**Background**

A rental firm hires out moving advertising stands to shopping malls, airports and trade fairs. It wants a mobile advertising robot: a self-driving base that carries an upright, see-through panel with a 43-inch picture on each face. Hirers' staff load, push and park the units roughly, and visitors lean and sit on them.

**Goals**

- Both pictures read correctly, and the surroundings stay visible around them.
- Run 5 hours with both pictures lit, then recharge without help.
- Travel at 0.8 m/s or more, climb 1:12 access ramps and cross 5 mm door sills.
- Turn round in a 1.1 m aisle.
- Detect obstacles ahead and to both sides.
- Let hirers exchange the battery or one screen on site with hand tools.

**Constraints**

- At most 900 mm long, 650 mm wide and 2,000 mm high, for doors and lifts; at most 140 kg.
- Carry a person sitting on the base: 800 N.
- Stand on a 10 degree tilt, and withstand a sideways push of 20 % of its weight at 1.5 m.
- People on the left, on the right and behind must be able to stop it. One electrical fault must not defeat the stop. Stopped or without power, it must not run away on a ramp.
- Indoor use, with drinks spilt on the base.
- Fit the firm's docks: two level contacts, centred 107 and 130 mm above the floor, 43.2 V and 5 A, with an infrared beacon between them and the 250 mm level.
- 300 units a year. This is a middle-priced product: cost matters, but so does time out of hire.
- The maker is a general equipment builder with machining, sheet work, welding, plastics forming, printing, finishing and electronics assembly. It buys castings, mouldings, profiles, glass and standard units from outside.

**Design reasoning**

## What the ramps, aisles and people ask for

I size the drive for the 140 kg limit, or 1,373 N. On a 1:12 ramp with 2 % rolling resistance, each of two 140 mm wheels needs 1,373 × (0.083 + 0.02) × 0.070 / 2 = 4.95 N m. The finished machine is estimated at 118.2 kg, or 1,160 N, and needs 4.2 N m.

The sideways push is harder. A push of 20 % of the weight at 1.5 m needs a support edge 0.2 × 1,500 = 300 mm from the centre line, whatever the mass. Ballast therefore doesn't help. Casters that far out, with room to swivel, need a base over 700 mm wide, against a limit of 650. I keep the base narrow and report the shortfall. So casters on side arms must swing out, and fold in only for doors and lifts, where staff must guard the robot, since 114 N then topples it; their reach beside the sprung wheels has to be worked out.

## Main choices

| Question | Chosen | Rejected, and why |
|---|---|---|
| Picture | Two slim LCDs back to back on a larger clear pane | One transparent panel: its picture is reversed from behind |
| Support | One rear column and a sill | A frame all round: it hides the surroundings |
| Drive axle | Near mid-length, casters at both ends | 300 mm behind the middle: the front corner sweeps a 1.41 m circle |
| Drive wheels | Sprung | Rigid: they hang 11 mm clear at the foot of a 1:12 ramp |
| Screen fixing | Screwed to ties through the glass | Bonded to the glass: no exchange on site |

With the axle near the middle, the farthest corner is 360 + 85 = 445 mm from the turning centre, so the robot sweeps 0.89 m.

## Keeping the drive wheels on the floor

Each wheel is a 5.5-inch hub motor: 5 N m rated, 12 N m peak, no reducer. Its axle is clamped in a milled carrier that slides on two 12 mm rods. The tyre's centre is 44 mm outboard of the rods. With plain bushes, friction of 0.2 over a 60 mm length would take 2 × 0.2 × 300 × 44 / 60 = 88 N of the wheel load, so I use two linear ball bushings on each rod.

Two springs of 7.4 N/mm, compressed 18.5 mm, give 274 N; the motor's weight brings this to 297 N. Travel is 12 mm up and 15 mm down, and the ramp uses 11.3 mm. At its foot the wheel still has 130 N. At the crest the two wheels take about 930 N and leave the casters only about 230 N.

The four casters are rated at 150 kg each. A sitter on a rear corner puts an estimated 1,270 N on one, so they bolt to 8 mm cross bars on two tube beams.

## Holding glass and screens

The pane is 8 mm toughened glass, 672 × 1,391 mm. Rubber grips 28 mm of its lower and rear edges. The column stands off centre because its steel spine lies to the left of the glass; the spine's open side takes the leads.

The push that topples the robot, 114 N at 1.5 m, bends the spine at its foot with 114 × 1,172 = 134,000 N mm. The 108 × 48 × 3 channel has a section modulus of about 3,670 mm³, so the stress is 36 MPa. The full 232 N would make it 74 MPa. The push also twists this open channel; that stress is still to be calculated, with the sill's share.

Ten stainless ties are potted in 13 mm holes, which keeps steel off the glass. Each welded frame hangs on the two upper ties and is drawn onto six at the front. It clears the lower ties by 1 mm and is free at the rear, so its tolerances don't strain the pane. If the pane shatters, both screens fall, since it alone carries them: slack steel tethers to the spine must be added.

## A base that people sit on and spill into

The deck's top is two 4 mm aluminium halves on a rim ledge, eleven legs and the glass channel. Rails pass the load to the top plate and posts. Foam strip, 3 mm squeezed to 2, seals each half. Below it, 5 mm kerbs guard the wells and six notches drain the floor.

## Seeing, stopping and docking

The lidar hangs in a 59 mm high slot above the nose. The slot's rounded back corners leave it about 261 of its 270 degrees. A depth camera looks ahead, and two sonars look behind.

Three stop buttons sit flush on the left, right and rear. Each has two contacts in separate loops: one drops the drive contactor, the other the motor driver's enable. The motion board tests both loops. There is no friction brake; the driver shorts the motor phases when it is off.

## Materials and processes at 300 a year

Injection moulds for large shells don't pay at this volume. Flat blanks, rolled corners and welds do most of the work.

| Pieces | Material | Process and what it asks |
|---|---|---|
| Floor and top plates | S235, 3 mm | Laser; flat |
| Beams, rails, cross tubes | S235 tube, 40 × 25 × 2 | Sawn; square ends |
| Caster bars | S355, 8 mm | Laser, tapped |
| Posts | 6061-T6 hexagon, 19 mm | Sawn, turned, tapped |
| Carriers | 6061-T6 | Milled in two set-ups |
| Axle caps, spring bridge | S355, 8 and 3 mm | Laser; the bridge is bent |
| Body and deck walls, column covers | DC01, 1.5 mm | Laser, rolled or bent, welded; powder coated |
| Deck tops | 5052-H32, 4 mm | Laser, countersunk |
| Spine and foot | S235, 3 and 8 mm | Laser; the spine is bent |
| Nose | ABS, 4 mm sheet | Vacuum formed; needs draft |
| Screen frames | 6063-T6 | One extrusion, mitred and welded |
| Contact holder, charging bars | Acetal, nickel-plated brass | Milled |
| Corner lights | Cyan acrylic | Laser, bent hot |

Motors, casters, bushings, pane, LCDs, battery, sensors, computer and motor driver are bought.

## Leads

Motor leads make a slack loop over the beams to the driver behind the nose. Two 44 mm grommets lead from the body into the deck. Rubber combs hold the runs under the top plate and up the spine. Each screen's tails end in a coupler in the spine.

## Assembly and service

1. Weld the chassis; fit casters, drives, motor driver, posts and spring bridge.
2. Fit the battery tray and depth camera, then lower the finished body shell over them.
3. Add nose, lidar, computer and top plate; slide in the battery.
4. Bolt on the deck frame; fit boards and spine.
5. Set the pane, hang the screens, and close column and deck.

The battery comes out sideways after the four screws of its door. A screen unplugs behind the column cover; after ten screws it still hangs on the upper ties until it is lifted off.

## Check against the brief

| Target | Verdict |
|---|---|
| Two 43-inch pictures, clear surroundings | Met: clear glass reaches 82 mm ahead of the frame, 46 above and 351 below, though the frame covers 0.5 mm of picture at each short end, so its lip must be cut back |
| 5 h | To be tested: 38.4 V × 35 Ah / 190 W = 7.1 h, and 5.7 h when the pack has aged to 80 %; one of 25 Ah would give 5.05 h when new and leave nothing for ageing. Two side cameras of 2 W, and two brakes held open at an assumed 10 W each, will make it 214 W, which the aged pack feeds for 38.4 × 35 × 0.8 / 214 = 5.0 h, with nothing to spare: the brakes need a lower holding current, or the robot a larger pack |
| Self-charging at the docks | Contact heights met, 107 and 130 mm, and the beacon's receiver, at 192 mm, lies between 130 and 250; docking to be tested. At 5 A an empty pack takes 35 / 5 = 7 h |
| 0.8 m/s | Met: 1 m/s |
| 1:12 ramp | Torque met, 4.2 N m against 5 rated; the drive wheels' grip at the foot and the casters' contact at the crest to be tested |
| 5 mm sills | To be tested at 0.3 m/s; the small casters may stall at a crawl |
| 1.1 m aisle | Met without the side arms: 0.89 m. To be tested with them out: they must stay well within 550 mm of the turning centre |
| Obstacle view | Missed at the sides: the lidar sees about 261 degrees, but obstacles above or below its plane go unseen, as do people close beside the rear half. A depth camera must look down each side from the column, with an opening in the spine for the right one: it is 25 mm deep, and 22.5 mm are free. Both cameras' tilt and the spine's strength round the opening have to be worked out. Ahead, to be tested: the front camera sees 1.8 m up only from (1,800 − 110) / tan 31.5° = 2,760 mm away |
| Exchange on site | Met with hand tools: four screws for the battery, 17 for a screen and the column cover |
| Size | Met without the side arms: 794 × 560 × 1,800 mm, charging bars included. Whether the arms fold into the (650 − 560) / 2 = 45 mm left on each side is to be checked |
| 140 kg | Met by estimate: 118.2 kg, which leaves 21.8 kg for the arms, brakes and other changes |
| 800 N sitter | To be tested: 3 mm tops would reach an estimated 190 MPa at the rear end of the glass channel, against a yield of 193. The 4 mm tops bring it to 190 × (3 / 4)² = 107 MPa, for about 1 kg more |
| 10 degree tilt | To be tested: centre of mass estimated at 540 mm, which moves 540 × tan 10° = 95 mm towards an edge 147 mm away; the lean on the sprung wheels has to be added |
| Sideways push | Missed: 1,160 × 147 / 1,500 = 114 N with the casters turned inward, against 232 N; the sprung wheels let the far casters lift at an estimated 55 N |
| Stops on three sides, one fault | Missed: a button on each side, but only 188 to 232 mm above the floor, so people must stoop to it; fault response to be tested. The buttons must move to hand height on the column, where room for them has to be worked out |
| No runaway | Missed: it creeps on a slope, so it must not be parked there. Each drive wheel needs a spring-applied brake of over (1,373 + 800) × 0.083 × 0.070 / 2 = 6.3 N m, to hold a sitter too, with a hand release for pushing. Still to be checked are its room beside the drum and the tyres' grip, which must reach 2,173 × 0.083 / (2 × 297) = 0.30 |
| Spilt drinks | To be tested |
| Rough loading and pushing | To be tested, with knocks on the pane's bare front edge |
| Middle price | Not costed: parts, labour and time out of hire must be priced at 300 a year |

The model that follows has no side arms, wheel brakes, side cameras, screen tethers or buttons at hand height yet, and these hold up its release.

design.py (build123d, millimetres) builds the pieces and their assembly, and ends with product, the parts list, where each made piece names the folder of its shop programs. Its other words: bodies: what moves as one, the first standing still; joins: how the copies of a body hold; joints: a tree, each at 0 in the pose drawn; stops: copies that meet at the end of a range; rolls: how it runs on the floor; springs: their two ends; cables: drawn only; order: each copy with the way it comes from, and how far; show: about six seconds of the product at work; along: threaded on before the wire is fixed; yearly: how many are made in a year; spec: the ratings, loads, sizes and flows of such a product; drives: what moves each axis. Part 1 of 4:

FILE: design.py
"""Mobile advertising robot: a six-wheeled base, a rear column and a glass pane with a 43-inch screen on each face. x forward, y left, z up."""
import math
from functools import cache

from build123d import *


# ---------------------------------------------------------------- stock and standard holes
SHEET, PLATE, BAR = 1.5, 3, 8  # the three steel thicknesses
TUBE_W, TUBE_WALL = 40, 2
SEAM = 0.3  # root gap of a butt weld
SHUT_LINE = 0.5  # round doors and between covers
GLUE_GAP, SEAT_PLAY = 0.1, 0.3
CLEAR = {3: 3.4, 4: 4.5, 5: 5.5, 6: 6.6, 8: 9}  # ISO 273 medium
PITCH = {3: 0.5, 4: 0.7, 5: 0.8, 6: 1, 8: 1.25}
CLINCH_HOLE = {3: 4.2, 4: 5.4, 5: 6.4, 6: 8.7}
STANDOFF_HOLE = {3: 4.2, 4: 7.1}
SUNK_HEAD = {3: 6.72, 4: 8.96}  # ISO 10642
BUTTON_HOLE = 22.3  # IEC 60947-5-1

# ---------------------------------------------------------------- body
REAR, FRONT, HALF = -386, 398, 277
CORNER_R, BOW_R = 85, 1000
BOW_FLAT = 3  # straight between two rolled radii
FLOOR_Z, TOP_Z = 47, 290  # undersides of floor plate and top plate
FLOOR_TOP, NECK_Z = FLOOR_Z + PLATE, TOP_Z + PLATE
FLOOR_INSET = 5
LEDGE_STANDOFF, LEDGE_W = 18, 28
LEDGE_Z = TOP_Z - LEDGE_STANDOFF
BODY_TOP = LEDGE_Z + SHEET
GROOVE_H, GROOVE_INSET = 16, 6
LIGHT_INSET, LIGHT_T = 3, 4
LIGHT_REAR_X, LIGHT_FRONT_X, LIGHT_Y = -258, 250, 138  # where the corner lights end
LED_W, LED_T, LED_WALL_INSET, LED_SHORT = 10, 2, 14, 6  # the strips face out, on walls behind the lenses
RIM_SCREW_INSET = 18
RIM_SCREWS = [*((x, s * (HALF - RIM_SCREW_INSET)) for x in (-234, -12, 210) for s in (1, -1)),
              *((x, s * 118) for x in (REAR + RIM_SCREW_INSET, 373) for s in (1, -1))]
TAB_INSET, TAB_W = 15, 30
TAB_SIDE_X, TAB_REAR_Y = (45, -262), 110

# ---------------------------------------------------------------- lidar slot and nose
SLOT_X, SLOT_R, SLOT_TOP = 70, 60, 192
SLOT_TAIL = 15  # the slot wall runs on into the flat side, where its weld is ground flush
RIM_Z, NOSE_TOP, NOSE_SLOPE = 81, 133, 49
NOSE_SHEET, NOSE_WALL = 4, 2.7  # before and after forming
RIM_DRAFT, NOTCH_DRAFT = 3, 3
NOTCH_Z = 84
NOTCH = [(363, 84), (321, 155), (420, 212)]  # corner of the camera boss, root of the notch, its mouth
NOSE_BLOCK, BLOCK_INSET, BLOCK_SIDE_X, BLOCK_BOW_ANGLE = (24, 8, 18), 13, (105, 215), 3.5  # width, depth behind the screw, height
BLOCK_FACE = BLOCK_INSET + SHUT_LINE - NOSE_WALL - PLATE * math.tan(math.radians(RIM_DRAFT)) - GLUE_GAP
INSERT_D, INSERT_L = 5, 8  # M4 heat-set insert
EYE_X, EYE_Z, EYE_W, EYE_H = 362, 110, 86, 24  # face of the depth camera
EYE_DEPTH, EYE_SCREW_Y = 25, 22.5
EYE_FOOT = [(298, 20), (298, -20)]
LIDAR_X, LIDAR_D, LIDAR_Z = 336, 44, 148
LIDAR_BODY, LIDAR_H, LIDAR_STUD_Y = 50, 34, 47
LIDAR_SCREWS = [(0, 18), (0, -18)]
ROOF_TOP = SLOT_TOP + SHEET

# ---------------------------------------------------------------- fittings in the body's skin
STOP_RIGHT, STOP_LEFT = (-210, 188), (228, 232)  # x, z
CUP_D, CUP_FLOOR_D, CUP_DEPTH = 60, 46, 22
CUP_FLANGE_D = 76
RECESS_Y, RECESS_Z, RECESS_W, RECESS_H = -113, 205, 124, 64
STOP_REAR_Y, POWER_Y = -132, -89
BUTTON_TRAVEL = 4
HATCH_Y, HATCH_W = 113, 126
HATCH_SCREWS = [(sx * 57, sy * 26) for sx in (1, 0, -1) for sy in (1, -1)]
VENT_L, VENT_W, VENT_PITCH, VENT_COUNT, VENT_DROP = 100, 3, 5.5, 4, 13
FAN, FAN_T, FAN_HOLES, FAN_AT, GUARD_T = 40, 10, [(16, 16), (-16, 16)], (28, -6), 1.2
WINDOW_Z, WINDOW_W, WINDOW_H = 192, 62, 46
CONTACT_Z, CONTACT_PITCH = 118.5, 23
CONTACT_L, CONTACT_W, CONTACT_H, CONTACT_R = 80, 10, 10.5, 3
CONTACT_SUNK, CONTACT_THREAD, CONTACT_DRILL, LUG_T, SPACER_D = 3.5, 6, 7.5, 0.8, 5
CONTACT_SCREW_X, CONTACT_STUD_X = 25, 51
PAD_L, PAD_W, PAD_H = 84, 14, 2.5
HOLDER_L, HOLDER_W, HOLDER_T = 116, 44, 6
SONAR_Y, SONAR_Z, SONAR_D = 16, 81, 26
SOCKET_Y, SOCKET_Z = 119, 138
PORT_Y, PORT_W, PORT_H, PORT_STUD = 156, 14, 6, 14
DOOR_X, DOOR_Z, DOOR_W, DOOR_H = -161, 167.5, 188, 139
DOOR_SCREWS = [(sx * 87, sy * 61.5) for sx in (1, -1) for sy in (1, -1)]

# ---------------------------------------------------------------- chassis
BEAM_H, BEAM_Y, BEAM_REAR, BEAM_FRONT = 25, 72, -340, 330
BAR_Z, BAR_W = FLOOR_TOP + BEAM_H, 64
BAR_TOP = BAR_Z + BAR
FRONT_CASTER, REAR_CASTER = (277, 200), (-270, 145)  # swivel axes
CASTER_D, CASTER_W, CASTER_TRAIL, CASTER_AXLE_D = 60, 25, 25, 10
CASTER_TURNS = (90, 90, -90, -90)
CASTER_PLATE, CASTER_PLATE_T, CASTER_BOLT, CASTER_WELL = 60, 4, 23, 106
CASTERS = [(x, s * y) for x, y in (FRONT_CASTER, REAR_CASTER) for s in (1, -1)]
CASTER_BOLTS = [(sx * CASTER_BOLT, sy * CASTER_BOLT) for sx in (1, -1) for sy in (1, -1)]
AXLE_X = -8
POST_AF, POST_EDGE, POST_THREAD, POST_DRILL = 19, 1.6, 20, 26  # hexagon bar for a 19 mm spanner; 15 N m
POST_CORNERS, POST_ACCESS_D = POST_AF / math.cos(math.radians(30)), 20
POSTS = [(AXLE_X + sx * 54, sy * 118) for sx in (1, -1) for sy in (1, -1)]
REAR_POSTS = [(REAR_CASTER[0], s * 200) for s in (1, -1)]
REAR_POST_L = TOP_Z - BAR_TOP

# ---------------------------------------------------------------- 5.5-inch hub motor; z runs outward from the tyre's inner face
WHEEL_D, TYRE_W, TYRE_R, DRUM_Y = 140, 44, 8, 200
AXLE_Z = WHEEL_D / 2
DRUM_D, DRUM_LIP_D, DRUM_W, DRUM_BOSS_D, DRUM_END = 116, 120, 46, 44, 51
DRUM_SCREW_R, DRUM_SCREWS = 55, 6
DRUM_BACK, STATOR_D, STATOR_Z = -4, 90, (2, 38)
AXLE_D, AXLE_FLATS, AXLE_END, SHOULDER_D, SHOULDER_Z = 17, 14, -42, 22, -6

# ---------------------------------------------------------------- suspension
BUMP, DROOP = 12, 15  # the foot or the crest of a 5 degree ramp takes 11.9
CARRIER_L, CARRIER_W, CARRIER_R, CARRIER_EDGE, CARRIER_Z = 116, 32, 6, 0.3, (-1, 61)  # z from the axle
SADDLE_L, SADDLE_Z, GROOVE_W = 52, -6, AXLE_D + 0.1
CAP_SCREW_X, CAP_THREAD, CAP_DRILL = 15, 15, 20  # 8 N m
ROD_X, ROD_Y, ROD_D, ROD_PLAY, ROD_THREAD, ROD_DRILL = 42, DRUM_Y + SHOULDER_Z - CARRIER_W / 2, 12, 0.01, 25, 30  # 12 g6
BUSH_D, BUSH_L, BUSH_LIP_D = 21, 30, 15  # LM12UU linear ball bushings in H7 seats, two on each rod
BUSH_SEAT = 2 * BUSH_L + 0.2
WASHER_BORE, WASHER_D, WASHER_T = 13, 24, 2.5  # ISO 7089, M12
SPRING_D, SPRING_WIRE, SPRING_COILS, SPRING_FREE = 19, 2.5, 12, 85  # 7.4 N/mm: with its own weight, 300 N on each wheel
SPRING_Z, BRIDGE_Z = AXLE_Z + CARRIER_Z[1] + WASHER_T, 200
SPRING_FITTED, ROD_L = BRIDGE_Z - SPRING_Z, BRIDGE_Z - FLOOR_TOP
BRIDGE_W, BRIDGE_L, BRIDGE_FLANGE, BRIDGE_WINDOW = 140, 2 * ROD_Y + 32, 25, (92, 190)
UPPER_POST_L, POST_STUD_L = TOP_Z - BRIDGE_Z - PLATE, 40
BUFFER_D, BUFFER_H, BUMP_THREAD = 20, 20, 16
BUFFER_Z = AXLE_Z + CARRIER_Z[1] + BUMP
BUMP_POST_L = BRIDGE_Z - BUFFER_Z - BUFFER_H
DROOP_PAD_D, DROOP_PAD_T = 28, AXLE_Z + CARRIER_Z[0] - DROOP - FLOOR_TOP

# ---------------------------------------------------------------- battery and electronics
BATTERY_W, BATTERY_L, BATTERY_H, BATTERY_Y, BATTERY_Z = 155, 380, 123, 62, 105
BATTERY_PLUG_X, BATTERY_PLUG_Z, DATA_PLUG_Z, HANDLE_X = -62, 95, 73, 42
HOOP_W, HOOP_Y, HOOP_ROOM, HOOP_FELT, SIDE_FELT_Z = 25, (-140, 50), 2.5, (40, 20, 3), 55
PACK_STOP, PACK_STOP_FLANGE, PACK_PAD, PACK_PAD_SQUEEZE = (56, 50), 17, (40, 20, 4), 1  # between the pack's plugs and its handle
PACK_STOP_H = HALF - SHEET - BATTERY_Y - BATTERY_L / 2 - PACK_PAD[2] + PACK_PAD_SQUEEZE
TRAY_HALF = BATTERY_W / 2 + HOOP_ROOM
TRAY_WALL, TRAY_TAB_X, LEAD_IN_L, LIP_DROP, WALL_FLARE = 28, 45, 12, 6, 4
LEG_W, LEG_FLANGE = 40, 28
TRAY_LEGS = [(DOOR_X + sx * 40, y) for sx in (1, -1) for y in (-122, 222)]
BOARD_T, BOARD_STANDOFF, BOARD_EDGE, PLUG_H = 1.6, 8, 5, 7
POWER_AT, POWER_BOARD = (-25, 115), (170, 130)  # all four boards and the contactor lie on the deck's floor
MOTION_AT, MOTION_BOARD = (-135, -165), (100, 90)
MEDIA_AT, MEDIA_BOARD = (-1, -100), (146, 100)
BACKLIGHT_AT, BACKLIGHT_BOARD = (130, 110), (120, 70)
CONTACTOR_AT, CONTACTOR, CONTACTOR_SCREWS, TERMINAL_Y = (-142, 75), (40, 40, 36), [(0, 26), (0, -26)], 10
POWER_PLUGS = {"battery": (-74, 30), "drive": (-70, -12), "socket": (-48, -42), "dock": (-30, -42), "button": (-26, 8),
               "backlight": (12, 46), "media": (78, 24), "computer": (78, 2), "contactor": (-58, -59), "link": (-24, -59)}
MOTION_PLUGS = {"motion link": (-44, 0), "left sonar": (-18, -29), "right sonar": (-2, -29), "beacon": (13, -29), "driver": (27, -29), "host": (44, 0),
                "fan": (-26, 29), "left lights": (-6, 29), "right lights": (12, 29), "battery data": (28, 29), "left stop": (20, -39), "rear stop": (2, -39), "right stop": (-16, -39)}
DRIVER_X, DRIVER, DRIVER_BASE = 160, (150, 97, 31), 6
DRIVER_SCREWS = [(sx * 70, sy * 32) for sx in (1, -1) for sy in (1, -1)]
DRIVER_PLUGS, DRIVER_PLUG_H = {"left": 36, "supply": 14, "CAN": -14, "right": -36}, 14  # y, across its top
RADIO_AT, RADIO, RADIO_SCREWS = (170, -150), (70, 60, 22), [(42, 0), (-42, 0)]
COMPUTER_AT, COMPUTER = (180, -135), (150, 120, 42)
COMPUTER_PORTS = {name: 18 * (k - 3) for k, name in enumerate(("radio", "depth camera", "service port", "motion board", "media board", "supply", "lidar"))}  # x, along its left side
PORT_PLUG, PORT_RISE = 10, 18
COMPUTER_STUDS = [(sx * 84, sy * 45) for sx in (1, -1) for sy in (1, -1)]
COMPUTER_WELL, LIDAR_WELL, WELL_KEY_D = (82, 278, -204, -38, 6), (200, 272, 45, 185, 12), 16  # they lift out through the deck's floor

# ---------------------------------------------------------------- deck
DECK_HALF, DECK_FRONT, DECK_TOP, DECK_T = 280, 400, 423, 4
DECK_UNDER = DECK_TOP - DECK_T
RAIL_H, RAIL_Y, RAIL_REAR, RAIL_FRONT = 25, 230, -341, 334
RAIL_IN = RAIL_Y - TUBE_W / 2
DECK_FLOOR_Z = NECK_Z + RAIL_H
DECK_FLOOR_TOP = DECK_FLOOR_Z + SHEET
RAIL_BOLTS, ACCESS_D = (-285, 30, 285), 12
FOOT_TUBES, CROSS_TUBES = (-315, -195), (AXLE_X, 300)
FOOT_BOLT_Y, RIVET_NUT_D = (-50, 30, 110), 11
DECK_SCREW_INSET, DECK_SCREW_X, DECK_SCREW_Y, DECK_SCREW_ANGLE = 18, (-212, -6, 202), 160, 40  # along the sides, across the ends, in the corners
DECK_LEDGE_W, DECK_LEDGE_REAR, DECK_LEDGE_FRONT = 26, 70, 33  # its width, and y of its ends
DECK_JOINT, SEAL_W, SEAL_NOSE = 2, 3, 0.8  # a foam strip all round each half of the top is squeezed by a third
KERB_W, KERB_H = 6, 5  # round the wells, lower than the boards
DRAIN_X, DRAIN_L, DRAIN_W = (-280, 0, 280), 20, 4  # notches in both edges of the floor, outside the rails
DECK_LEG_W, DECK_LEG_L = 20, DECK_UNDER - DECK_FLOOR_TOP
DECK_LEGS = [*((x, s * RAIL_Y) for x in (-320, -100, 90, 313) for s in (1, -1)), (FOOT_TUBES[0], 145), *((x, -85) for x in FOOT_TUBES)]  # each stands over a tube
RISERS, RISER_D = [(-255, 162), (-255, -162)], 44  # cable ways from the body into the deck
SPEAKERS, SPEAKER_Z = (179, -207), 371
GRILLE_HOLE, GRILLE_PITCH, GRILLE_RINGS = 3, 5, 6
SPEAKER_BOX, SPEAKER_FRONT, SPEAKER_SCREWS = (90, 90, 60), 276, [(38, -76), (-38, -76)]

# ---------------------------------------------------------------- column, pane and screens
COLUMN_FRONT, COLUMN_RIGHT, COLUMN_LEFT, HEIGHT = -270, -18, 59, 1800
COLUMN_SLOT = 6  # half the opening for the pane
COLUMN_Z, COVER_HOLE = DECK_UNDER - 2, 4  # the covers hang on the spine, in holes wide enough to set them, and reach down past the deck's seals
SHELL_END = COLUMN_LEFT - 2
COLUMN_SCREW_Y, COLUMN_SCREWS = 45, [440 + 335 * k for k in range(5)]
COVER_SCREW_X, COVER_SCREW_Z = -308, (467, 1780)
CAMERA_X, CAMERA_Z, CAMERA_D = -345, 1642, 15
MIC_Z, MIC_PITCH, MIC_COUNT, MIC_D = 1542.5, 35, 4, 2.5
CAMERA_STUDS, MIC_STUDS = [(11, 11), (-11, -11)], [(0, MIC_PITCH), (0, -MIC_PITCH)]
PANE_T, PANE_FRONT, PANE_TOP, PANE_R = 8, 374, 1786, 10
PANE_REAR, PANE_Z = COLUMN_FRONT - 28, DECK_TOP - 28
PANE_NOTCH_X, PANE_NOTCH_H, PANE_NOTCH_R = -148, 260, 20  # between the screens, for their driver boards and leads
GASKET_T, GASKET_DEPTH, GASKET_SQUEEZE, GASKET_WALL, GASKET_RIBS = 2, 30, 0.5, 1.2, (8, 19)
PANE_ROOM = 4  # between the edges of the glass and any metal
GLAZING = PANE_T / 2 + GASKET_T
SPINE_REAR, SPINE_FRONT, SPINE_LEFT, SPINE_TOP = REAR + 2 * SHEET, -275, 54, 1795
SPINE_Z = DECK_FLOOR_TOP + BAR
FOOT = (-383, -178, -68, 128)
GUSSET_L, GUSSET_H = 70, 80
CLAMP_L, CLAMP_Z, CLAMP_X, CLAMP_SCREWS = 380, (730, 1404), -312, [40 + 100 * k for k in range(4)]
CLAMP_SECTION = [(-14, GLAZING), (-14, -GLAZING - 6), (37, -GLAZING - 6), (37, -GLAZING), (10, -GLAZING), (10, GLAZING)]  # seats on the spine, and its jaw squeezes the gasket
CLIP_X, CLIP_Z = -346, (560, 1100, 1740)
CHANNEL_REAR, CHANNEL_FRONT = -170, PANE_FRONT + PANE_ROOM
SILL_GASKET_L, SLOT_GASKET_L, PANE_STOP = PANE_FRONT - PANE_REAR + GASKET_T, CLAMP_Z[0] - DECK_TOP, (30, 44)
CHANNEL_L, CHANNEL_H, CHANNEL_FLANGE = CHANNEL_FRONT - CHANNEL_REAR, DECK_UNDER - DECK_FLOOR_TOP, 25
SILL_Z, SILL_RIBS, PLUG_WELDS = PANE_Z - GASKET_T - BAR / 2, (CHANNEL_REAR + 10, *CROSS_TUBES), 6
SCREEN_X, SCREEN_Z, SCREEN_W, SCREEN_H = 14, 1257, 556, 966
BEZEL_W, BEZEL_H = 13, 10.5
FRONT_SCREWS = [s * z for z in (83, 310, 468) for s in (1, -1)]  # from the middle of the front bezel
END_SCREWS, END_SLOT = (230, -230), (9, 5.8)  # their heads seat on the ties and stand as pins in slots of the frame
BEZEL_LEG, BEZEL_LIP, BEZEL_LIFT, BEZEL_LEAD_IN = 2.5, 1.5, 0.5, 1
LIP_Z = BEZEL_H - BEZEL_LIP
BEZEL_SECTION = [(0, BEZEL_LIFT), (BEZEL_LEG - BEZEL_LEAD_IN, BEZEL_LIFT), (BEZEL_LEG, BEZEL_LIFT + BEZEL_LEAD_IN), (BEZEL_LEG, LIP_Z), (BEZEL_W, LIP_Z), (BEZEL_W, BEZEL_H), (0, BEZEL_H)]
# The pane alone carries the frames. Each hangs on the upper ties and is drawn onto the front ones; it is free at the rear, and clears the lower ties.
TIE_L, TIE_W, TIE_FLOAT = 25, 7, 1  # ties through the glass take the screws of both frames
TIE_HOLE = 13  # a hole may lie 2 off its place; a sliver of clear resin stands out past the frame
TIE_INSET, TIE_SCREW_Y = BEZEL_LEG + PLATE / 2, (PANE_T + BEZEL_H) / 2
LCD_W, LCD_H, LCD_BACK = 541, 949, 1  # its back stands so far off the glass
FRAME_TAPE_W, FRAME_TAPE_T, SETTING_BLOCK_L, SETTING_BLOCK_X = 4, 0.5, 40, 135  # the LCD is taped into its frame, between rubber blocks
SETTING_BLOCK_T = (SCREEN_H - LCD_H) / 2 - BEZEL_LEG
LCD_BOARD, LCD_BOARD_H = (-246, -178, 2, 92), 9  # cover of the timing board and its sockets; one screen is turned end for end, so the two pass each other
TAPE_W, TAPE_T, TAPE_Y = 12, 1.5, (-465, -160, 160, 465)
GROMMET_L, GROMMET_T = 76, 11
GROMMET_NOTCH_W, GROMMET_NOTCH_H = GROMMET_L + 6, (GROMMET_T - PANE_T) / 2 + 0.5  # in the rear bezel
FILLER_W, FILLER_L = 40, (PANE_NOTCH_H - GROMMET_L) / 2  # they shut the pane's notch above and below the grommet

# ---------------------------------------------------------------- cable ways
SPINE_LANE, USB_LANES, BACKLIGHT_LANES, VIDEO_LANES = 31, (-366, -352), (-310, -326), (-302, -334)  # y, then x of each lead up the spine
TRUNK_DROP, TRUNK = 14, {"left stop": (4, 60), "return": (6, 32), "drive": (6, DRIVER_PLUGS["supply"]), "service port": (4, 0), "driver": (4, DRIVER_PLUGS["CAN"])}  # diameter and y of each lead under the top plate
XT60_PITCH, DRIVER_MINUS_Y = 7.2, DRIVER_PLUGS["supply"] + 6
COMB_T, SPINE_COMBS, TRUNK_COMBS = 5, (500, 1135, 1478), (-70, 60)
COUPLER, COUPLER_Z, COUPLER_PLUG_H = (16, 44, 24), (1005, 1052), 10  # where each screen's tails plug in, in the open side of the spine

UP, DOWN, AHEAD, BACK, LEFT, RIGHT = (0, 0, 1), (0, 0, -1), (1, 0, 0), (-1, 0, 0), (0, 1, 0), (0, -1, 0)
CUT = Mode.SUBTRACT


# ================================================================ features that many pieces share

def block(x0, x1, y0, y1, z0, z1, mode=Mode.ADD):
    with Locations(((x0 + x1) / 2, (y0 + y1) / 2, (z0 + z1) / 2)):
        Box(abs(x1 - x0), abs(y1 - y0), abs(z1 - z0), mode=mode)


def rounds(d, z0, z1, at=((0, 0),), mode=Mode.ADD):
    with Locations(*((x, y, (z0 + z1) / 2) for x, y in at)):
        Cylinder(d / 2, abs(z1 - z0), mode=mode)


def circles(d, at, mode=CUT):
    with Locations(*at):
        Circle(d / 2, mode=mode)


def window(x0, x1, y0, y1, r, mode=CUT):
    with Locations(((x0 + x1) / 2, (y0 + y1) / 2)):
        RectangleRounded(abs(x1 - x0), abs(y1 - y0), r, mode=mode)


def pierce(plane, d, at, depth):
    """Holes from a plane, along its normal."""
    with BuildSketch(plane) as holes:
        circles(d, at, Mode.ADD)
    extrude(holes.sketch, amount=depth, mode=CUT)


def turned(profile, mode=Mode.ADD):
    """A body of revolution about z from (radius, z) points."""
    with BuildSketch(Plane.XZ) as section:
        Polygon(*profile, align=None)
    revolve(section.sketch, Axis.Z, mode=mode)


def drilling(d, mouth, depth, at=(0, 0), point=None):
    """A blind hole along z that ends in the cone of a 140 degree drill of diameter point."""
    tip = math.copysign((point or d) / 2 * math.tan(math.radians(20)), depth)
    with BuildPart(mode=Mode.PRIVATE) as hole:
        turned([(0, mouth), (d / 2, mouth), (d / 2, mouth + depth), (0, mouth + depth + tip)])
    add(Pos(*at) * hole.part, mode=CUT)


def tapping(size, mouth, thread, drill, at=(0, 0)):
    """A blind tapped hole: the thread at its major diameter, the core drilled deeper."""
    drilling(size - PITCH[size], mouth, drill, at)
    rounds(size, mouth, mouth + thread, [at], CUT)


def bent(points, t=SHEET):
    """Section of a strip bent at an inside radius of one thickness; the metal lies to the left of the points."""
    path = [Vector(p) for p in points]
    normals = [Vector(0, 0, 1).cross(b - a).normalized() for a, b in zip(path, path[1:])]
    sides = [normals[0], *((a + b) / (1 + a.dot(b)) for a, b in zip(normals, normals[1:])), normals[-1]]
    other = [p + n * t for p, n in zip(path, sides)]
    with BuildSketch(mode=Mode.PRIVATE) as section:
        Polygon(*path, *other[::-1], align=None)
        for k in range(1, len(path) - 1):
            outer, inner = (path[k], other[k]) if normals[k - 1].cross(normals[k]).Z > 0 else (other[k], path[k])
            fillet(section.vertices().sort_by_distance(outer)[0], 2 * t)
            fillet(section.vertices().sort_by_distance(inner)[0], t)
    return section.sketch


def folded(plane, points, length, t=SHEET, both=True):
    """A bent strip: its section on a plane, drawn out along the normal."""
    with BuildSketch(plane) as section:
        add(bent(points, t))
    extrude(section.sketch, amount=length / 2 if both else length, dir=plane.z_dir, both=both)


@cache
def plan(inset=0, half=HALF, front=FRONT):
    """The base seen from above: straight rear and sides, round corners, a bowed front."""
    reach, r = BOW_R - CORNER_R, CORNER_R - inset
    bow = math.asin((half - CORNER_R) / math.hypot(reach, BOW_FLAT)) - math.atan2(BOW_FLAT, reach)
    out, onward = Vector(math.cos(bow), math.sin(bow)), Vector(-math.sin(bow), math.cos(bow))
    bow_end = Vector(front - BOW_R, 0) + out * (BOW_R - inset)
    corner = bow_end + onward * BOW_FLAT - out * r
    left = [bow_end, bow_end + onward * BOW_FLAT, Vector(corner.X, half - inset), Vector(REAR + CORNER_R, half - inset), Vector(REAR + inset, half - CORNER_R)]
    right = [Vector(p.X, -p.Y) for p in left]
    with BuildSketch(mode=Mode.PRIVATE) as outline:
        with BuildLine():
            ThreePointArc(right[0], (front - inset, 0), left[0])
            for p, way in ((left, -1), (right, 1)):
                Line(p[0], p[1])
                RadiusArc(p[1], p[2], way * r)
                Line(p[2], p[3])
                RadiusArc(p[3], p[4], way * r)
            Line(left[4], right[4])
        make_face()
    return outline.sketch


def deck_plan(inset=0):
    return plan(inset, DECK_HALF, DECK_FRONT)


def hoop(outline, inset, t, z0, z1):
    """A wall that follows a plan."""
    with BuildSketch(Plane.XY.offset(z0)) as wall:
        add(outline(inset))
        add(outline(inset + t), mode=CUT)
    extrude(wall.sketch, amount=z1 - z0, dir=UP)


def square_tube(height, length):
    with BuildSketch(Plane.YZ) as section:
        with Locations((0, height / 2)):
            RectangleRounded(TUBE_W, height, 2 * TUBE_WALL)
            RectangleRounded(TUBE_W - 2 * TUBE_WALL, height - 2 * TUBE_WALL, TUBE_WALL, mode=CUT)
    extrude(section.sketch, amount=length / 2, both=True)


def shifted(points, x, y):
    return [(x + u, y + v) for u, v in points]


def board_holes(size):
    """Fixing holes of a circuit board; a long one has two more in the middle."""
    return [(sx * (size[0] / 2 - BOARD_EDGE), sy * (size[1] / 2 - BOARD_EDGE)) for sx in ((1, 0, -1) if size[0] > 150 else (1, -1)) for sy in (1, -1)]


def polar(r, count, start=30):
    return [(r * math.cos(a), r * math.sin(a)) for a in (math.radians(start + 360 * k / count) for k in range(count))]


# ================================================================ chassis

SHELL_TABS = [*((x, s * (HALF - TAB_INSET), 90 - 90 * s) for x in TAB_SIDE_X for s in (1, -1)), *((REAR + TAB_INSET, s * TAB_REAR_Y, 90) for s in (1, -1))]  # x, y, turn
BOW_BLOCK = Vector(BOW_R - BLOCK_INSET, 0).rotate(Axis.Z, BLOCK_BOW_ANGLE)
NOSE_BLOCKS = [*((x, s * (HALF - BLOCK_INSET), 90 - 90 * s) for x in BLOCK_SIDE_X for s in (1, -1)),
               *((FRONT - BOW_R + BOW_BLOCK.X, s * BOW_BLOCK.Y, s * BLOCK_BOW_ANGLE - 90) for s in (1, -1))]
TAB_SCREWS, NOSE_SCREWS = ([(x, y) for x, y, _ in places] for places in (SHELL_TABS, NOSE_BLOCKS))
RADIO_STUDS, DRIVER_HOLES = shifted(RADIO_SCREWS, *RADIO_AT), shifted(DRIVER_SCREWS, DRIVER_X, 0)
LIDAR_STUDS = [(LIDAR_X, s * LIDAR_STUD_Y) for s in (1, -1)]


@cache
def make_floor_plate():
    with BuildPart() as plate:
        with BuildSketch():
            add(plan(FLOOR_INSET))
            circles(CASTER_WELL, CASTERS)
            circles(POST_ACCESS_D, REAR_POSTS)
            for s in (1, -1):
                window(AXLE_X - 76, AXLE_X + 76, s * (DRUM_Y + DRUM_BACK - 3), s * (DRUM_Y + DRUM_END + 2), 6)  # wheel
                window(AXLE_X - 28, AXLE_X + 28, s * (DRUM_Y + AXLE_END - 22), s * DRUM_Y, 4)  # axle cap and motor lead
                circles(CLEAR[6], [(AXLE_X + x, s * (ROD_Y + y)) for x, y in [(ROD_X, 0), (-ROD_X, 0)]])
            with Locations((-160, 0)), GridLocations(0, 12, 1, 7):
                SlotOverall(100, 5, mode=CUT)  # air inlet
            circles(CLEAR[8], POSTS)
            circles(CLEAR[5], TRAY_LEGS)
            circles(CLEAR[4], NOSE_SCREWS + TAB_SCREWS + DRIVER_HOLES)
            circles(4, RADIO_STUDS)
        extrude(amount=PLATE)
    return plate.part


@cache
def make_floor_beam():
    with BuildPart() as beam:
        square_tube(BEAM_H, BEAM_FRONT - BEAM_REAR)
    return beam.part


def caster_taps(caster):
    return [p for s in (1, -1) for p in shifted(CASTER_BOLTS, 0, s * caster[1])]


FRONT_BAR_TAPS = {6: caster_taps(FRONT_CASTER), 4: shifted(EYE_FOOT, -FRONT_CASTER[0], 0)}
REAR_BAR_TAPS = {6: caster_taps(REAR_CASTER)}


@cache
def make_front_bar():
    with BuildPart() as bar:
        with BuildSketch():
            RectangleRounded(BAR_W, 2 * FRONT_CASTER[1] + BAR_W, 6)
            for size, at in FRONT_BAR_TAPS.items():
                circles(size, at)
        extrude(amount=BAR)
    return bar.part


@cache
def make_rear_bar():
    with BuildPart() as bar:
        with BuildSketch():
            RectangleRounded(BAR_W, 2 * REAR_POSTS[0][1] + 30, 6)
            circles(CLEAR[8], [(0, y) for _, y in REAR_POSTS])
            for size, at in REAR_BAR_TAPS.items():
                circles(size, at)
        extrude(amount=BAR)
    return bar.part


def pin_profile(d, length, edge=0.5):
    return [(d / 2 - edge, 0), (d / 2, edge), (d / 2, length - edge), (d / 2 - edge, length)]


def post(length):
    with BuildPart() as pillar:
        with BuildSketch():
            RegularPolygon(POST_AF / 2, 6, major_radius=False)
        extrude(amount=length)
        turned([(0, 0), *pin_profile(POST_CORNERS + 2, length, POST_EDGE + 1), (0, length)], Mode.INTERSECT)
        tapping(8, 0, POST_THREAD, POST_DRILL)
        tapping(8, length, -POST_THREAD, -POST_DRILL)
    return pillar.part


@cache
def make_lower_post():
    return post(ROD_L)


@cache
def make_upper_post():
    return post(UPPER_POST_L)


@cache
def make_rear_post():
    return post(REAR_POST_L)


@cache
def make_top_plate():
    with BuildPart() as plate:
        with BuildSketch():
            add(plan())
            window(-294, -220, -186, 186, 12)  # cable way
            window(-58, 52, -88, 88, 12)
            window(-190, -92, -195, 195, 12)
            window(76, 290, COMPUTER_WELL[2], 195, 12)
            circles(WELL_KEY_D, LIDAR_STUDS)
            circles(CLEAR[8], POSTS + REAR_POSTS)
            circles(CLINCH_HOLE[6], [(x, s * RAIL_Y) for x in RAIL_BOLTS for s in (1, -1)])
        extrude(amount=PLATE)
        with Locations(*((x, y, PLATE) for x, y in RIM_SCREWS)):
            CounterSinkHole(CLEAR[4] / 2, SUNK_HEAD[4] / 2, counter_sink_angle=90)
    return plate.part


# ================================================================ suspension

RODS = [(ROD_X, 0), (-ROD_X, 0)]
CAP_SCREWS = [(CAP_SCREW_X, 0), (-CAP_SCREW_X, 0)]


@cache
def make_carrier():
    """The bushings stand on a lip in each seat, and the spring's washer shuts them in."""
    low, high = CARRIER_Z
    with BuildPart() as carrier:
        with BuildSketch(Plane.XY.offset(low)):
            RectangleRounded(CARRIER_L, CARRIER_W, CARRIER_R)
            circles(BUSH_LIP_D, RODS)
        extrude(amount=high - low)
        rounds(BUSH_D, high - BUSH_SEAT, high, RODS, CUT)
        chamfer(carrier.faces().sort_by(Axis.Z)[-1].edges(), CARRIER_EDGE)
        block(-SADDLE_L / 2, SADDLE_L / 2, -CARRIER_W / 2, CARRIER_W / 2, SADDLE_Z, low)
        block(-GROOVE_W / 2, GROOVE_W / 2, -CARRIER_W, CARRIER_W, SADDLE_Z, AXLE_FLATS / 2, CUT)
        for at in CAP_SCREWS:
            tapping(6, SADDLE_Z, CAP_THREAD, CAP_DRILL, at)
    return carrier.part


@cache
def make_axle_cap():
    with BuildPart() as cap:
        with BuildSketch():
            RectangleRounded(SADDLE_L, CARRIER_W - 2, 4)
            circles(CLEAR[6], CAP_SCREWS)
        extrude(amount=BAR)
    return cap.part


@cache
def make_guide_rod():
    with BuildPart() as rod:
        turned([(0, 0), *pin_profile(ROD_D - ROD_PLAY, ROD_L), (0, ROD_L)])
        tapping(6, 0, ROD_THREAD, ROD_DRILL)
        tapping(6, ROD_L, -ROD_THREAD, -ROD_DRILL)
    return rod.part


@cache
def make_spring():
    with BuildPart() as spring:
        rounds(SPRING_D, 0, SPRING_FITTED)
        rounds(SPRING_D - 2 * SPRING_WIRE, 0, SPRING_FITTED, mode=CUT)
    return spring.part


@cache
def make_spring_bridge():
    """Holds the heads of all four rods, and leads the wheels' load and moment into the posts."""
    half = BRIDGE_W / 2
    with BuildPart() as bridge:
        folded(Plane.XZ, [(half, -BRIDGE_FLANGE), (half, PLATE), (-half, PLATE), (-half, -BRIDGE_FLANGE)], BRIDGE_L, PLATE)
        with BuildSketch():
            RectangleRounded(*BRIDGE_WINDOW, 12)
            circles(CLEAR[6], [(x, s * ROD_Y) for x in (ROD_X, 0, -ROD_X) for s in (1, -1)], Mode.ADD)
            circles(CLEAR[8], shifted(POSTS, -AXLE_X, 0), Mode.ADD)
        extrude(amount=PLATE, mode=CUT)
    return bridge.part


@cache
def make_bump_post():
    with BuildPart() as spacer:
        turned([(0, 0), *pin_profile(BUFFER_D, BUMP_POST_L), (0, BUMP_POST_L)])
        rounds(6 - PITCH[6], 0, BUMP_POST_L, mode=CUT)
        rounds(6, 0, BUMP_THREAD, mode=CUT)
        rounds(6, BUMP_POST_L - BUMP_THREAD, BUMP_POST_L, mode=CUT)
    return spacer.part


@cache
def make_droop_pad():
    with BuildPart() as pad:
        rounds(DROOP_PAD_D, 0, DROOP_PAD_T)
        rounds(ROD_D + 0.5, 0, DROOP_PAD_T, mode=CUT)
    return pad.part


# ================================================================ battery tray and electronics

@cache
def make_battery_tray():
    side, end = TRAY_HALF, BATTERY_L / 2
    mouth = end + 5
    with BuildPart() as tray:
        folded(Plane.XZ, [(-side, TRAY_WALL), (-side, -SHEET), (side, -SHEET), (side, TRAY_WALL)], BATTERY_L)
        with BuildSketch(), GridLocations(80, 0, 2, 1):
            RectangleRounded(44, 230, 10)
        extrude(amount=-SHEET, mode=CUT)
        for s in (1, -1):
            tabs = Plane.YZ.offset(s * TRAY_TAB_X)
            folded(tabs, [(-end - 2 * SHEET, 24), (-end - 2 * SHEET, -SHEET), (-end + 5, -SHEET)], 30)  # end stop
            folded(tabs, [(end - 5, -SHEET), (mouth, -SHEET), (mouth + LEAD_IN_L, -SHEET - LIP_DROP)], 30)  # lip, down to below the door's sill
            flare = [(s * side, end - 5), (s * side, mouth), (s * (side + WALL_FLARE), mouth + LEAD_IN_L)]
            folded(Plane.XY.offset(8), flare[::s], TRAY_WALL - 8, both=False)
    return tray.part


@cache
def make_battery_hoop():
    """Spans the tray; its three felts press on the pack's top and sides."""
    side, top = TRAY_HALF + SHEET, BATTERY_H + HOOP_ROOM + SHEET
    with BuildPart() as band:
        folded(Plane.XZ, [(side, 8), (side, top), (-side, top), (-side, 8)], HOOP_W)
    return band.part


@cache
def make_pack_stop():
    """On the back of the door; its pad presses the pack against the tray's end stops."""
    side = PACK_STOP[1] / 2
    tip, crown = side + PACK_STOP_FLANGE, PACK_STOP_H - SHEET
    with BuildPart() as stop:
        folded(Plane.YZ, [(-tip, 0), (-side, 0), (-side, crown), (side, crown), (side, 0), (tip, 0)], PACK_STOP[0])
    return stop.part


LEG_H = BATTERY_Z - SHEET - FLOOR_TOP


@cache
def make_tray_leg():
    web, tip = -LEG_FLANGE + 11, 11
    with BuildPart() as leg:
        folded(Plane.YZ, [(tip, LEG_H), (web, LEG_H), (web, 0), (tip, 0)], LEG_W)
        rounds(CLINCH_HOLE[5], 0, SHEET, mode=CUT)
    return leg.part


def bare_board(size):
    with BuildPart() as board:
        with BuildSketch():
            RectangleRounded(*size, 3)
            circles(3.2, board_holes(size))
        extrude(amount=BOARD_T)
    return board.part


@cache
def make_power_board():
    return bare_board(POWER_BOARD)


@cache
def make_motion_board():
    return bare_board(MOTION_BOARD)


@cache
def make_camera_bracket():
    back, z = EYE_X - EYE_DEPTH - EYE_FOOT[0][0], EYE_Z - BAR_TOP
    with BuildPart() as bracket:
        folded(Plane.XZ, [(-10, 0), (back, 0), (back, z + EYE_H / 2)], 64, PLATE)
        rounds(CLEAR[4], 0, PLATE, [(0, y) for _, y in EYE_FOOT], CUT)
        pierce(Plane.YZ.offset(back), CLEAR[3], [(EYE_SCREW_Y, z), (-EYE_SCREW_Y, z)], -PLATE)
        pierce(Plane.YZ.offset(back), 14, [(0, z)], -PLATE)
    return bracket.part


@cache
def make_lidar_bracket():
    side, tip = LIDAR_BODY / 2 + 5, LIDAR_STUD_Y + 10
    with BuildPart() as bracket:
        folded(Plane.YZ, [(-tip, 0), (-side, 0), (-side, LIDAR_H), (side, LIDAR_H), (side, 0), (tip, 0)], 44)
        rounds(CLEAR[4], 0, SHEET, [(0, LIDAR_STUD_Y), (0, -LIDAR_STUD_Y)], CUT)
        rounds(CLEAR[3], LIDAR_H, LIDAR_H + SHEET, LIDAR_SCREWS, CUT)
    return bracket.part


# ================================================================ body shell

def slope_z(inset):
    """Height of the nose at that distance from its rim."""
    return min(RIM_Z + inset * (NOSE_TOP - RIM_Z) / NOSE_SLOPE, NOSE_TOP)


@cache
def make_slot_wall():
    """The back wall of the lidar slot: a strip of its own, whose lower edge follows the nose."""
    with BuildPart() as wall:
        with BuildSketch(Plane.XY.offset(RIM_Z)), Locations((SLOT_X - SLOT_R, 0)):
            RectangleRounded(4 * SLOT_R, 2 * HALF, SLOT_R)
            RectangleRounded(4 * SLOT_R - 2 * SHEET, 2 * (HALF - SHEET), SLOT_R - SHEET, mode=CUT)
        extrude(amount=SLOT_TOP - RIM_Z)
        split(bisect_by=Plane.YZ.offset(SLOT_X - SLOT_TAIL))
        block(SLOT_X, FRONT, SLOT_R - HALF, HALF - SLOT_R, 0, NOSE_TOP + SHUT_LINE, CUT)
        for s in (1, -1):
            sections = []
            for angle in map(math.radians, range(0, 91, 10)):
                centre, out = Vector(SLOT_X, s * (HALF - SLOT_R)), Vector(math.sin(angle), s * math.cos(angle))
                top = slope_z(SLOT_R - (SLOT_R - SHEET) * math.cos(angle)) + SHUT_LINE
                sections.append(Wire.make_polygon([centre + out * (SLOT_R + r) + Vector(0, 0, z) for r, z in ((-5, FLOOR_Z), (5, FLOOR_Z), (5, top), (-5, top))]))
            add(Solid.make_loft(sections, ruled=True), mode=CUT)
    return wall.part


CONTACTS = [(0, s * CONTACT_PITCH / 2) for s in (1, -1)]
CONTACT_STUDS = [(s * CONTACT_STUD_X, 0) for s in (1, -1)]
CONTACT_SCREWS = [(s * CONTACT_SCREW_X, 0) for s in (1, -1)]
BAR_SCREWS = [p for at in CONTACTS for p in shifted(CONTACT_SCREWS, *at)]
LUGS = BAR_SCREWS[1::2]
PORT_STUDS = [(s * PORT_STUD, 0) for s in (1, -1)]


@cache
def make_body_skin():
    with BuildPart() as skin:
        hoop(plan, 0, SHEET, FLOOR_Z, BODY_TOP)
        block(SLOT_X, FRONT + 1, -HALF - 1, HALF + 1, 0, SLOT_TOP, CUT)
        block(SLOT_X - SLOT_TAIL - SEAM, SLOT_X, -HALF - 1, HALF + 1, RIM_Z - SEAM, SLOT_TOP, CUT)
        block(SLOT_X - SEAM, SLOT_X, 0, HALF + 1, 0, BODY_TOP, CUT)
        pierce(Plane.XZ.offset(HALF), CUP_D, [STOP_RIGHT], -SHEET)
        with BuildSketch(Plane.XZ.offset(-HALF)):
            circles(CUP_D, [STOP_LEFT], Mode.ADD)
            with Locations((DOOR_X, DOOR_Z)):
                RectangleRounded(DOOR_W, DOOR_H, 3)
        extrude(amount=SHEET, mode=CUT)
        with BuildSketch(Plane.YZ.offset(REAR)):
            for y, z, w, h in ((RECESS_Y, RECESS_Z, RECESS_W, RECESS_H), (HATCH_Y, RECESS_Z, HATCH_W, RECESS_H), (0, WINDOW_Z, WINDOW_W, WINDOW_H)):
                with Locations((y, z)):
                    RectangleRounded(w, h, 2)
            with Locations(*shifted(CONTACTS, 0, CONTACT_Z)):
                SlotOverall(PAD_L + SHUT_LINE, PAD_W + SHUT_LINE)
            with Locations((PORT_Y, SOCKET_Z)):
                SlotOverall(PORT_W + SHUT_LINE, PORT_H + SHUT_LINE)
            circles(18.3, [(SONAR_Y, SONAR_Z), (-SONAR_Y, SONAR_Z)], Mode.ADD)
            circles(16.3, [(SOCKET_Y, SOCKET_Z)], Mode.ADD)
            circles(4, shifted(CONTACT_STUDS, 0, CONTACT_Z), Mode.ADD)
            circles(3, shifted(PORT_STUDS, PORT_Y, SOCKET_Z), Mode.ADD)
        extrude(amount=SHEET, mode=CUT)
    return skin.part


ROOF_STUDS = shifted(COMPUTER_STUDS, *COMPUTER_AT) + LIDAR_STUDS


@cache
def make_slot_roof():
    with BuildPart() as roof:
        with BuildSketch():
            add(plan(SHEET))
            split(bisect_by=Plane.YZ.offset(SLOT_X))
            circles(LIDAR_D + 2, [(LIDAR_X, 0)])
            circles(4, ROOF_STUDS)
        extrude(amount=SHEET)
    return roof.part


@cache
def make_ledge():
    with BuildPart() as ledge:
        hoop(plan, SHEET, LEDGE_W - SHEET, 0, SHEET)
        rounds(STANDOFF_HOLE[4], 0, SHEET, RIM_SCREWS, CUT)
    return ledge.part


def groove_strip(length):
    with BuildPart() as strip:
        with BuildSketch():
            Rectangle(length - 2 * SHUT_LINE, GROOVE_H)
        extrude(amount=SHEET)
    return strip.part


@cache
def make_side_strip():
    return groove_strip(LIGHT_FRONT_X - LIGHT_REAR_X)


@cache
def make_rear_strip():
    return groove_strip(2 * LIGHT_Y)


@cache
def make_front_strip():
    r, tail = BOW_R - GROOVE_INSET, 15  # the rolls leave a straight tail at each end
    angle = (LIGHT_Y - 2 * SHUT_LINE - tail) / r
    with BuildPart() as strip:
        with BuildSketch():
            with BuildLine():
                tips = []
                for radius in (r, r - SHEET):
                    ends = [Vector(radius * math.cos(angle) - r, s * radius * math.sin(angle)) for s in (1, -1)]
                    ThreePointArc(ends[0], (radius - r, 0), ends[1])
                    tips.append([Line(end, end + Vector(-math.sin(angle), s * math.cos(angle)) * tail) @ 1 for end, s in zip(ends, (1, -1))])
                for outer, inner in zip(*tips):
                    Line(outer, inner)
            make_face()
        extrude(amount=GROOVE_H, dir=UP)
    return strip.part


def corner_band(inset, t, height, front, short=0):
    """The stretch of the groove round a left corner."""
    x0, x1 = (LIGHT_FRONT_X + short, FRONT + 1) if front else (REAR - 1, LIGHT_REAR_X - short)
    with BuildPart() as band:
        hoop(plan, inset, t, -height / 2, height / 2)
        with BuildSketch():
            if front:  # cut square to the bow
                run = math.tan(math.asin((LIGHT_Y + short) / BOW_R))
                Polygon((x0, (x0 - FRONT + BOW_R) * run), (x1, (x1 - FRONT + BOW_R) * run), (x1, HALF), (x0, HALF), align=None)
            else:
                Polygon((x0, LIGHT_Y + short), (x1, LIGHT_Y + short), (x1, HALF), (x0, HALF), align=None)
        extrude(amount=height, both=True, mode=Mode.INTERSECT)
    return band.part


@cache
def make_front_light():
    return corner_band(LIGHT_INSET, LIGHT_T, GROOVE_H, True)


@cache
def make_rear_light():
    return corner_band(LIGHT_INSET, LIGHT_T, GROOVE_H, False)


@cache
def make_front_led_wall():
    return corner_band(LED_WALL_INSET, SHEET, GROOVE_H, True, LED_SHORT)


@cache
def make_rear_led_wall():
    return corner_band(LED_WALL_INSET, SHEET, GROOVE_H, False, LED_SHORT)


@cache
def make_shell_tab():
    wall = TAB_INSET - SHEET
    with BuildPart() as tab:
        folded(Plane.YZ, [(-10, 0), (wall, 0), (wall, 26)], TAB_W)
        rounds(CLINCH_HOLE[4], 0, SHEET, mode=CUT)
    return tab.part


# Face of the cup that is seen, from the button's seat out to the flange.
CUP_FACE = [(BUTTON_HOLE / 2, 0), (CUP_FLOOR_D / 2, 0), (CUP_D / 2 - 2, CUP_DEPTH - SHEET), (CUP_FLANGE_D / 2, CUP_DEPTH - SHEET)]


@cache
def make_stop_cup():
    with BuildPart() as cup:
        with BuildSketch(Plane.XZ):
            add(bent(CUP_FACE[::-1]))
        revolve(axis=Axis.Z)
    return cup.part


RECESS_BUTTONS = [(RECESS_Y - STOP_REAR_Y, 0), (RECESS_Y - POWER_Y, 0)]


@cache
def make_recess_box():
    w, h, rim = RECESS_W / 2 + SHEET, RECESS_H / 2 + SHEET, CUP_DEPTH - SHEET
    with BuildPart() as box:
        folded(Plane.XZ, [(-w, rim), (-w, -SHEET), (w, -SHEET), (w, rim)], RECESS_H - 2 * SHEET)
        folded(Plane.YZ, [(-h, rim), (-h, -SHEET), (h, -SHEET), (h, rim)], RECESS_W - 2 * SHEET)
        for s in (1, -1):  # the long walls run out to the corners
            block(-RECESS_W / 2, RECESS_W / 2, s * (h - SHEET), s * h, SHEET, rim)
            block(s * (w - SHEET), s * w, SEAM - RECESS_H / 2, RECESS_H / 2 - SEAM, SHEET, rim)
        rounds(BUTTON_HOLE, -SHEET, 0, RECESS_BUTTONS, CUT)
    return box.part


@cache
def make_door_frame():
    with BuildPart() as frame:
        with BuildSketch():
            RectangleRounded(DOOR_W + 24, DOOR_H + 24, 4)
            RectangleRounded(BATTERY_W + 5, BATTERY_H + 6, 2, mode=CUT)
            circles(CLINCH_HOLE[4], DOOR_SCREWS)
        extrude(amount=PLATE)
    return frame.part

@cache
def make_battery_door():
    with BuildPart() as door:
        with BuildSketch():
            RectangleRounded(DOOR_W - 2 * SHUT_LINE, DOOR_H - 2 * SHUT_LINE, 3)
            circles(CLEAR[4], DOOR_SCREWS)
        extrude(amount=SHEET)
    return door.part


@cache
def make_hatch_frame():
    with BuildPart() as frame:
        with BuildSketch():
            RectangleRounded(HATCH_W + 22, RECESS_H + 24, 4)
            RectangleRounded(HATCH_W - 24, RECESS_H - 10, 3, mode=CUT)
            with Locations(*(at for at in HATCH_SCREWS if not at[0])):
                RectangleRounded(12, 12, 3)  # lugs for the middle screws
            circles(CLINCH_HOLE[3], HATCH_SCREWS)
        extrude(amount=SHEET)
    return frame.part


@cache
def make_service_hatch():
    with BuildPart() as hatch:
        with BuildSketch():
            RectangleRounded(HATCH_W - 2 * SHUT_LINE, RECESS_H - 2 * SHUT_LINE, 2)
            with Locations((0, -VENT_DROP)), GridLocations(0, VENT_PITCH, 1, VENT_COUNT):
                SlotOverall(VENT_L, VENT_W, mode=CUT)
            circles(CLEAR[3], HATCH_SCREWS)
            circles(3, shifted(FAN_HOLES, *FAN_AT))
        extrude(amount=SHEET)
    return hatch.part


@cache
def make_dock_window():
    with BuildPart() as pane:
        with BuildSketch():
            RectangleRounded(WINDOW_W + 12, WINDOW_H + 16, 3)
        extrude(amount=PLATE)
    return pane.part


@cache
def make_contact_holder():
    with BuildPart() as holder:
        with BuildSketch():
            RectangleRounded(HOLDER_L, HOLDER_W, 4)
        extrude(amount=-HOLDER_T)
        with BuildSketch(), Locations(*CONTACTS):
            SlotOverall(PAD_L, PAD_W)
        extrude(amount=PAD_H)
        with BuildSketch(Plane.XY.offset(PAD_H)), Locations(*CONTACTS):
            SlotOverall(CONTACT_L + SEAT_PLAY, CONTACT_W + SEAT_PLAY)
        extrude(amount=-CONTACT_SUNK, mode=CUT)
        rounds(CLEAR[4], -HOLDER_T, 0, CONTACT_STUDS, CUT)
        rounds(CLEAR[3], -HOLDER_T, 0, BAR_SCREWS[::2], CUT)
        rounds(SPACER_D + 0.2, -HOLDER_T, 0, LUGS, CUT)
    return holder.part


@cache
def make_charging_bar():
    with BuildPart() as bar:
        with BuildSketch():
            SlotOverall(CONTACT_L, CONTACT_W)
        extrude(amount=CONTACT_H)
        fillet(bar.faces().sort_by(Axis.Z)[-1].edges(), CONTACT_R)
        for at in CONTACT_SCREWS:
            tapping(3, 0, CONTACT_THREAD, CONTACT_DRILL, at)
    return bar.part


@cache
def nose_form(wall=0, bottom=FLOOR_Z):
    """The nose as a solid; with wall, the room inside it."""
    lean, slope = math.tan(math.radians(RIM_DRAFT)), math.atan2(NOSE_TOP - RIM_Z, NOSE_SLOPE)
    knee = RIM_Z - wall * math.tan((math.pi / 2 - slope) / 2)
    levels = [(z, wall - SHUT_LINE + (z - FLOOR_Z) * lean) for z in (bottom, knee)] + [(NOSE_TOP - wall, NOSE_SLOPE + wall * math.tan(slope / 2))]
    with BuildPart() as form:
        loft([Pos(0, 0, z) * plan(inset) for z, inset in levels], ruled=True)
        fillet(form.edges().group_by(Axis.Z)[-1], 10 - wall)
        fillet(form.edges().filter_by(lambda e: e.bounding_box().size.Z < 0.01 and abs(e.center().Z - knee) < 0.01), 6 - wall)
        with BuildPart(mode=CUT) as notch:
            with BuildSketch(Plane.XY.offset(NOTCH_Z - wall)):
                Polygon(*NOTCH[::-1], *((x, -y) for x, y in NOTCH), align=None)
                if wall:
                    offset(amount=wall, kind=Kind.INTERSECTION)
            extrude(amount=60, taper=-NOTCH_DRAFT)
            fillet(notch.edges().filter_by(lambda e: e.bounding_box().size.Z > 50 and abs(e.center().Y) < 100), 6 - wall)
            fillet(notch.edges().filter_by(lambda e: e.bounding_box().size.Z > 50 and e.center().X < 330), 5 + wall)
            fillet(notch.edges().group_by(Axis.Z)[0].filter_by(lambda e: e.center().X < FRONT), 1.5 + wall)
        fillet(form.edges(Select.NEW), 3.5 - wall)
    return form.part


@cache
def make_nose():
    with BuildPart() as nose:
        add(nose_form())
        add(nose_form(NOSE_WALL, FLOOR_Z - 10), mode=CUT)
        split(bisect_by=Plane.YZ.offset(SLOT_X + SHUT_LINE))  # a joint in the rim
        with BuildSketch(Plane.YZ.offset(EYE_X)), Locations((0, EYE_Z)):
            SlotOverall(EYE_W + 2 * SHUT_LINE, EYE_H + 2 * SHUT_LINE)
        extrude(amount=10, both=True, mode=CUT)
    return nose.part


@cache
def make_nose_block():  # its outer face leans as the rim does
    width, back, height = NOSE_BLOCK
    with BuildPart() as boss:
        with BuildSketch(Plane.YZ):
            Polygon((-back, 0), (BLOCK_FACE, 0), (BLOCK_FACE - height * math.tan(math.radians(RIM_DRAFT)), height), (-back, height), align=None)
        extrude(amount=width / 2, both=True)
        drilling(INSERT_D, 0, INSERT_L + 3)
    return boss.part


# ================================================================ deck

RAIL_L, RAIL_X = RAIL_FRONT - RAIL_REAR, (RAIL_FRONT + RAIL_REAR) / 2


@cache
def make_deck_rail():
    bolts = [(x - RAIL_X, 0) for x in RAIL_BOLTS]
    with BuildPart() as tube:
        square_tube(RAIL_H, RAIL_L)
        rounds(CLEAR[6], 0, TUBE_WALL, bolts, CUT)
        rounds(ACCESS_D, RAIL_H - TUBE_WALL, RAIL_H, bolts, CUT)
    return tube.part


@cache
def make_cross_tube():
    with BuildPart() as tube:
        square_tube(RAIL_H, 2 * RAIL_IN)
    return tube.part


@cache
def make_foot_tube():
    with BuildPart() as tube:
        square_tube(RAIL_H, 2 * RAIL_IN)
        rounds(RIVET_NUT_D, RAIL_H - TUBE_WALL, RAIL_H, [(y, 0) for y in FOOT_BOLT_Y], CUT)
    return tube.part


FOOT_BOLTS = [(x, y) for x in FOOT_TUBES for y in FOOT_BOLT_Y]
DECK_STANDOFFS = [p for size, at in ((POWER_BOARD, POWER_AT), (MOTION_BOARD, MOTION_AT), (MEDIA_BOARD, MEDIA_AT), (BACKLIGHT_BOARD, BACKLIGHT_AT)) for p in shifted(board_holes(size), *at)]
CONTACTOR_NUTS = shifted(CONTACTOR_SCREWS, *CONTACTOR_AT)
SPEAKER_NUTS = [p for x in SPEAKERS for p in shifted(SPEAKER_SCREWS, x, SPEAKER_FRONT)]


@cache
def make_deck_floor():
    with BuildPart() as floor:
        with BuildSketch():
            add(deck_plan(SHEET))
            circles(16, FOOT_BOLTS)
            circles(ACCESS_D, [(x, s * RAIL_Y) for x in RAIL_BOLTS for s in (1, -1)])
            circles(RISER_D, RISERS)
            window(*COMPUTER_WELL)
            window(*LIDAR_WELL)
            with Locations(*((x, s * (DECK_HALF - SHEET)) for x in DRAIN_X for s in (1, -1))):
                RectangleRounded(DRAIN_L, 2 * DRAIN_W, 2, mode=CUT)
            circles(WELL_KEY_D, LIDAR_STUDS)
            circles(STANDOFF_HOLE[3], DECK_STANDOFFS)
            circles(CLINCH_HOLE[4], SPEAKER_NUTS + CONTACTOR_NUTS)
        extrude(amount=SHEET)
    return floor.part


@cache
def make_deck_skirt():
    grille = [(0, 0), *(p for ring in range(1, GRILLE_RINGS + 1) for p in polar(ring * GRILLE_PITCH, 6 * ring, 0))]
    with BuildPart() as skirt:
        hoop(deck_plan, 0, SHEET, 0, DECK_TOP - DECK_FLOOR_Z)
        block(REAR - 1, REAR + 5, COLUMN_SCREW_Y, COLUMN_SCREW_Y + SEAM, 0, DECK_TOP, CUT)
        block(REAR - 1, REAR + 5, COLUMN_RIGHT - SHUT_LINE, SHELL_END + SHUT_LINE, COLUMN_Z - SHUT_LINE - DECK_FLOOR_Z, DECK_TOP, CUT)  # the column's foot
        pierce(Plane.XZ.offset(-DECK_HALF), GRILLE_HOLE, [p for x in SPEAKERS for p in shifted(grille, x, SPEAKER_Z - DECK_FLOOR_Z)], SHEET)
    return skirt.part


def deck_screws(s):
    """Round the rim of the left or the right half."""
    reach, corner_y, bow = CORNER_R - DECK_SCREW_INSET, DECK_HALF - CORNER_R, DECK_FRONT - BOW_R
    dx, dy = polar(reach, 1, DECK_SCREW_ANGLE)[0]
    corner_x = bow + math.sqrt((BOW_R - CORNER_R) ** 2 - corner_y ** 2)
    rim = [(REAR + DECK_SCREW_INSET, DECK_SCREW_Y), (REAR + CORNER_R - dx, corner_y + dy), *((x, DECK_HALF - DECK_SCREW_INSET) for x in DECK_SCREW_X),
           (corner_x + dx, corner_y + dy), (bow + math.sqrt((BOW_R - DECK_SCREW_INSET) ** 2 - DECK_SCREW_Y ** 2), DECK_SCREW_Y)]
    return [(x, s * y) for x, y in rim]
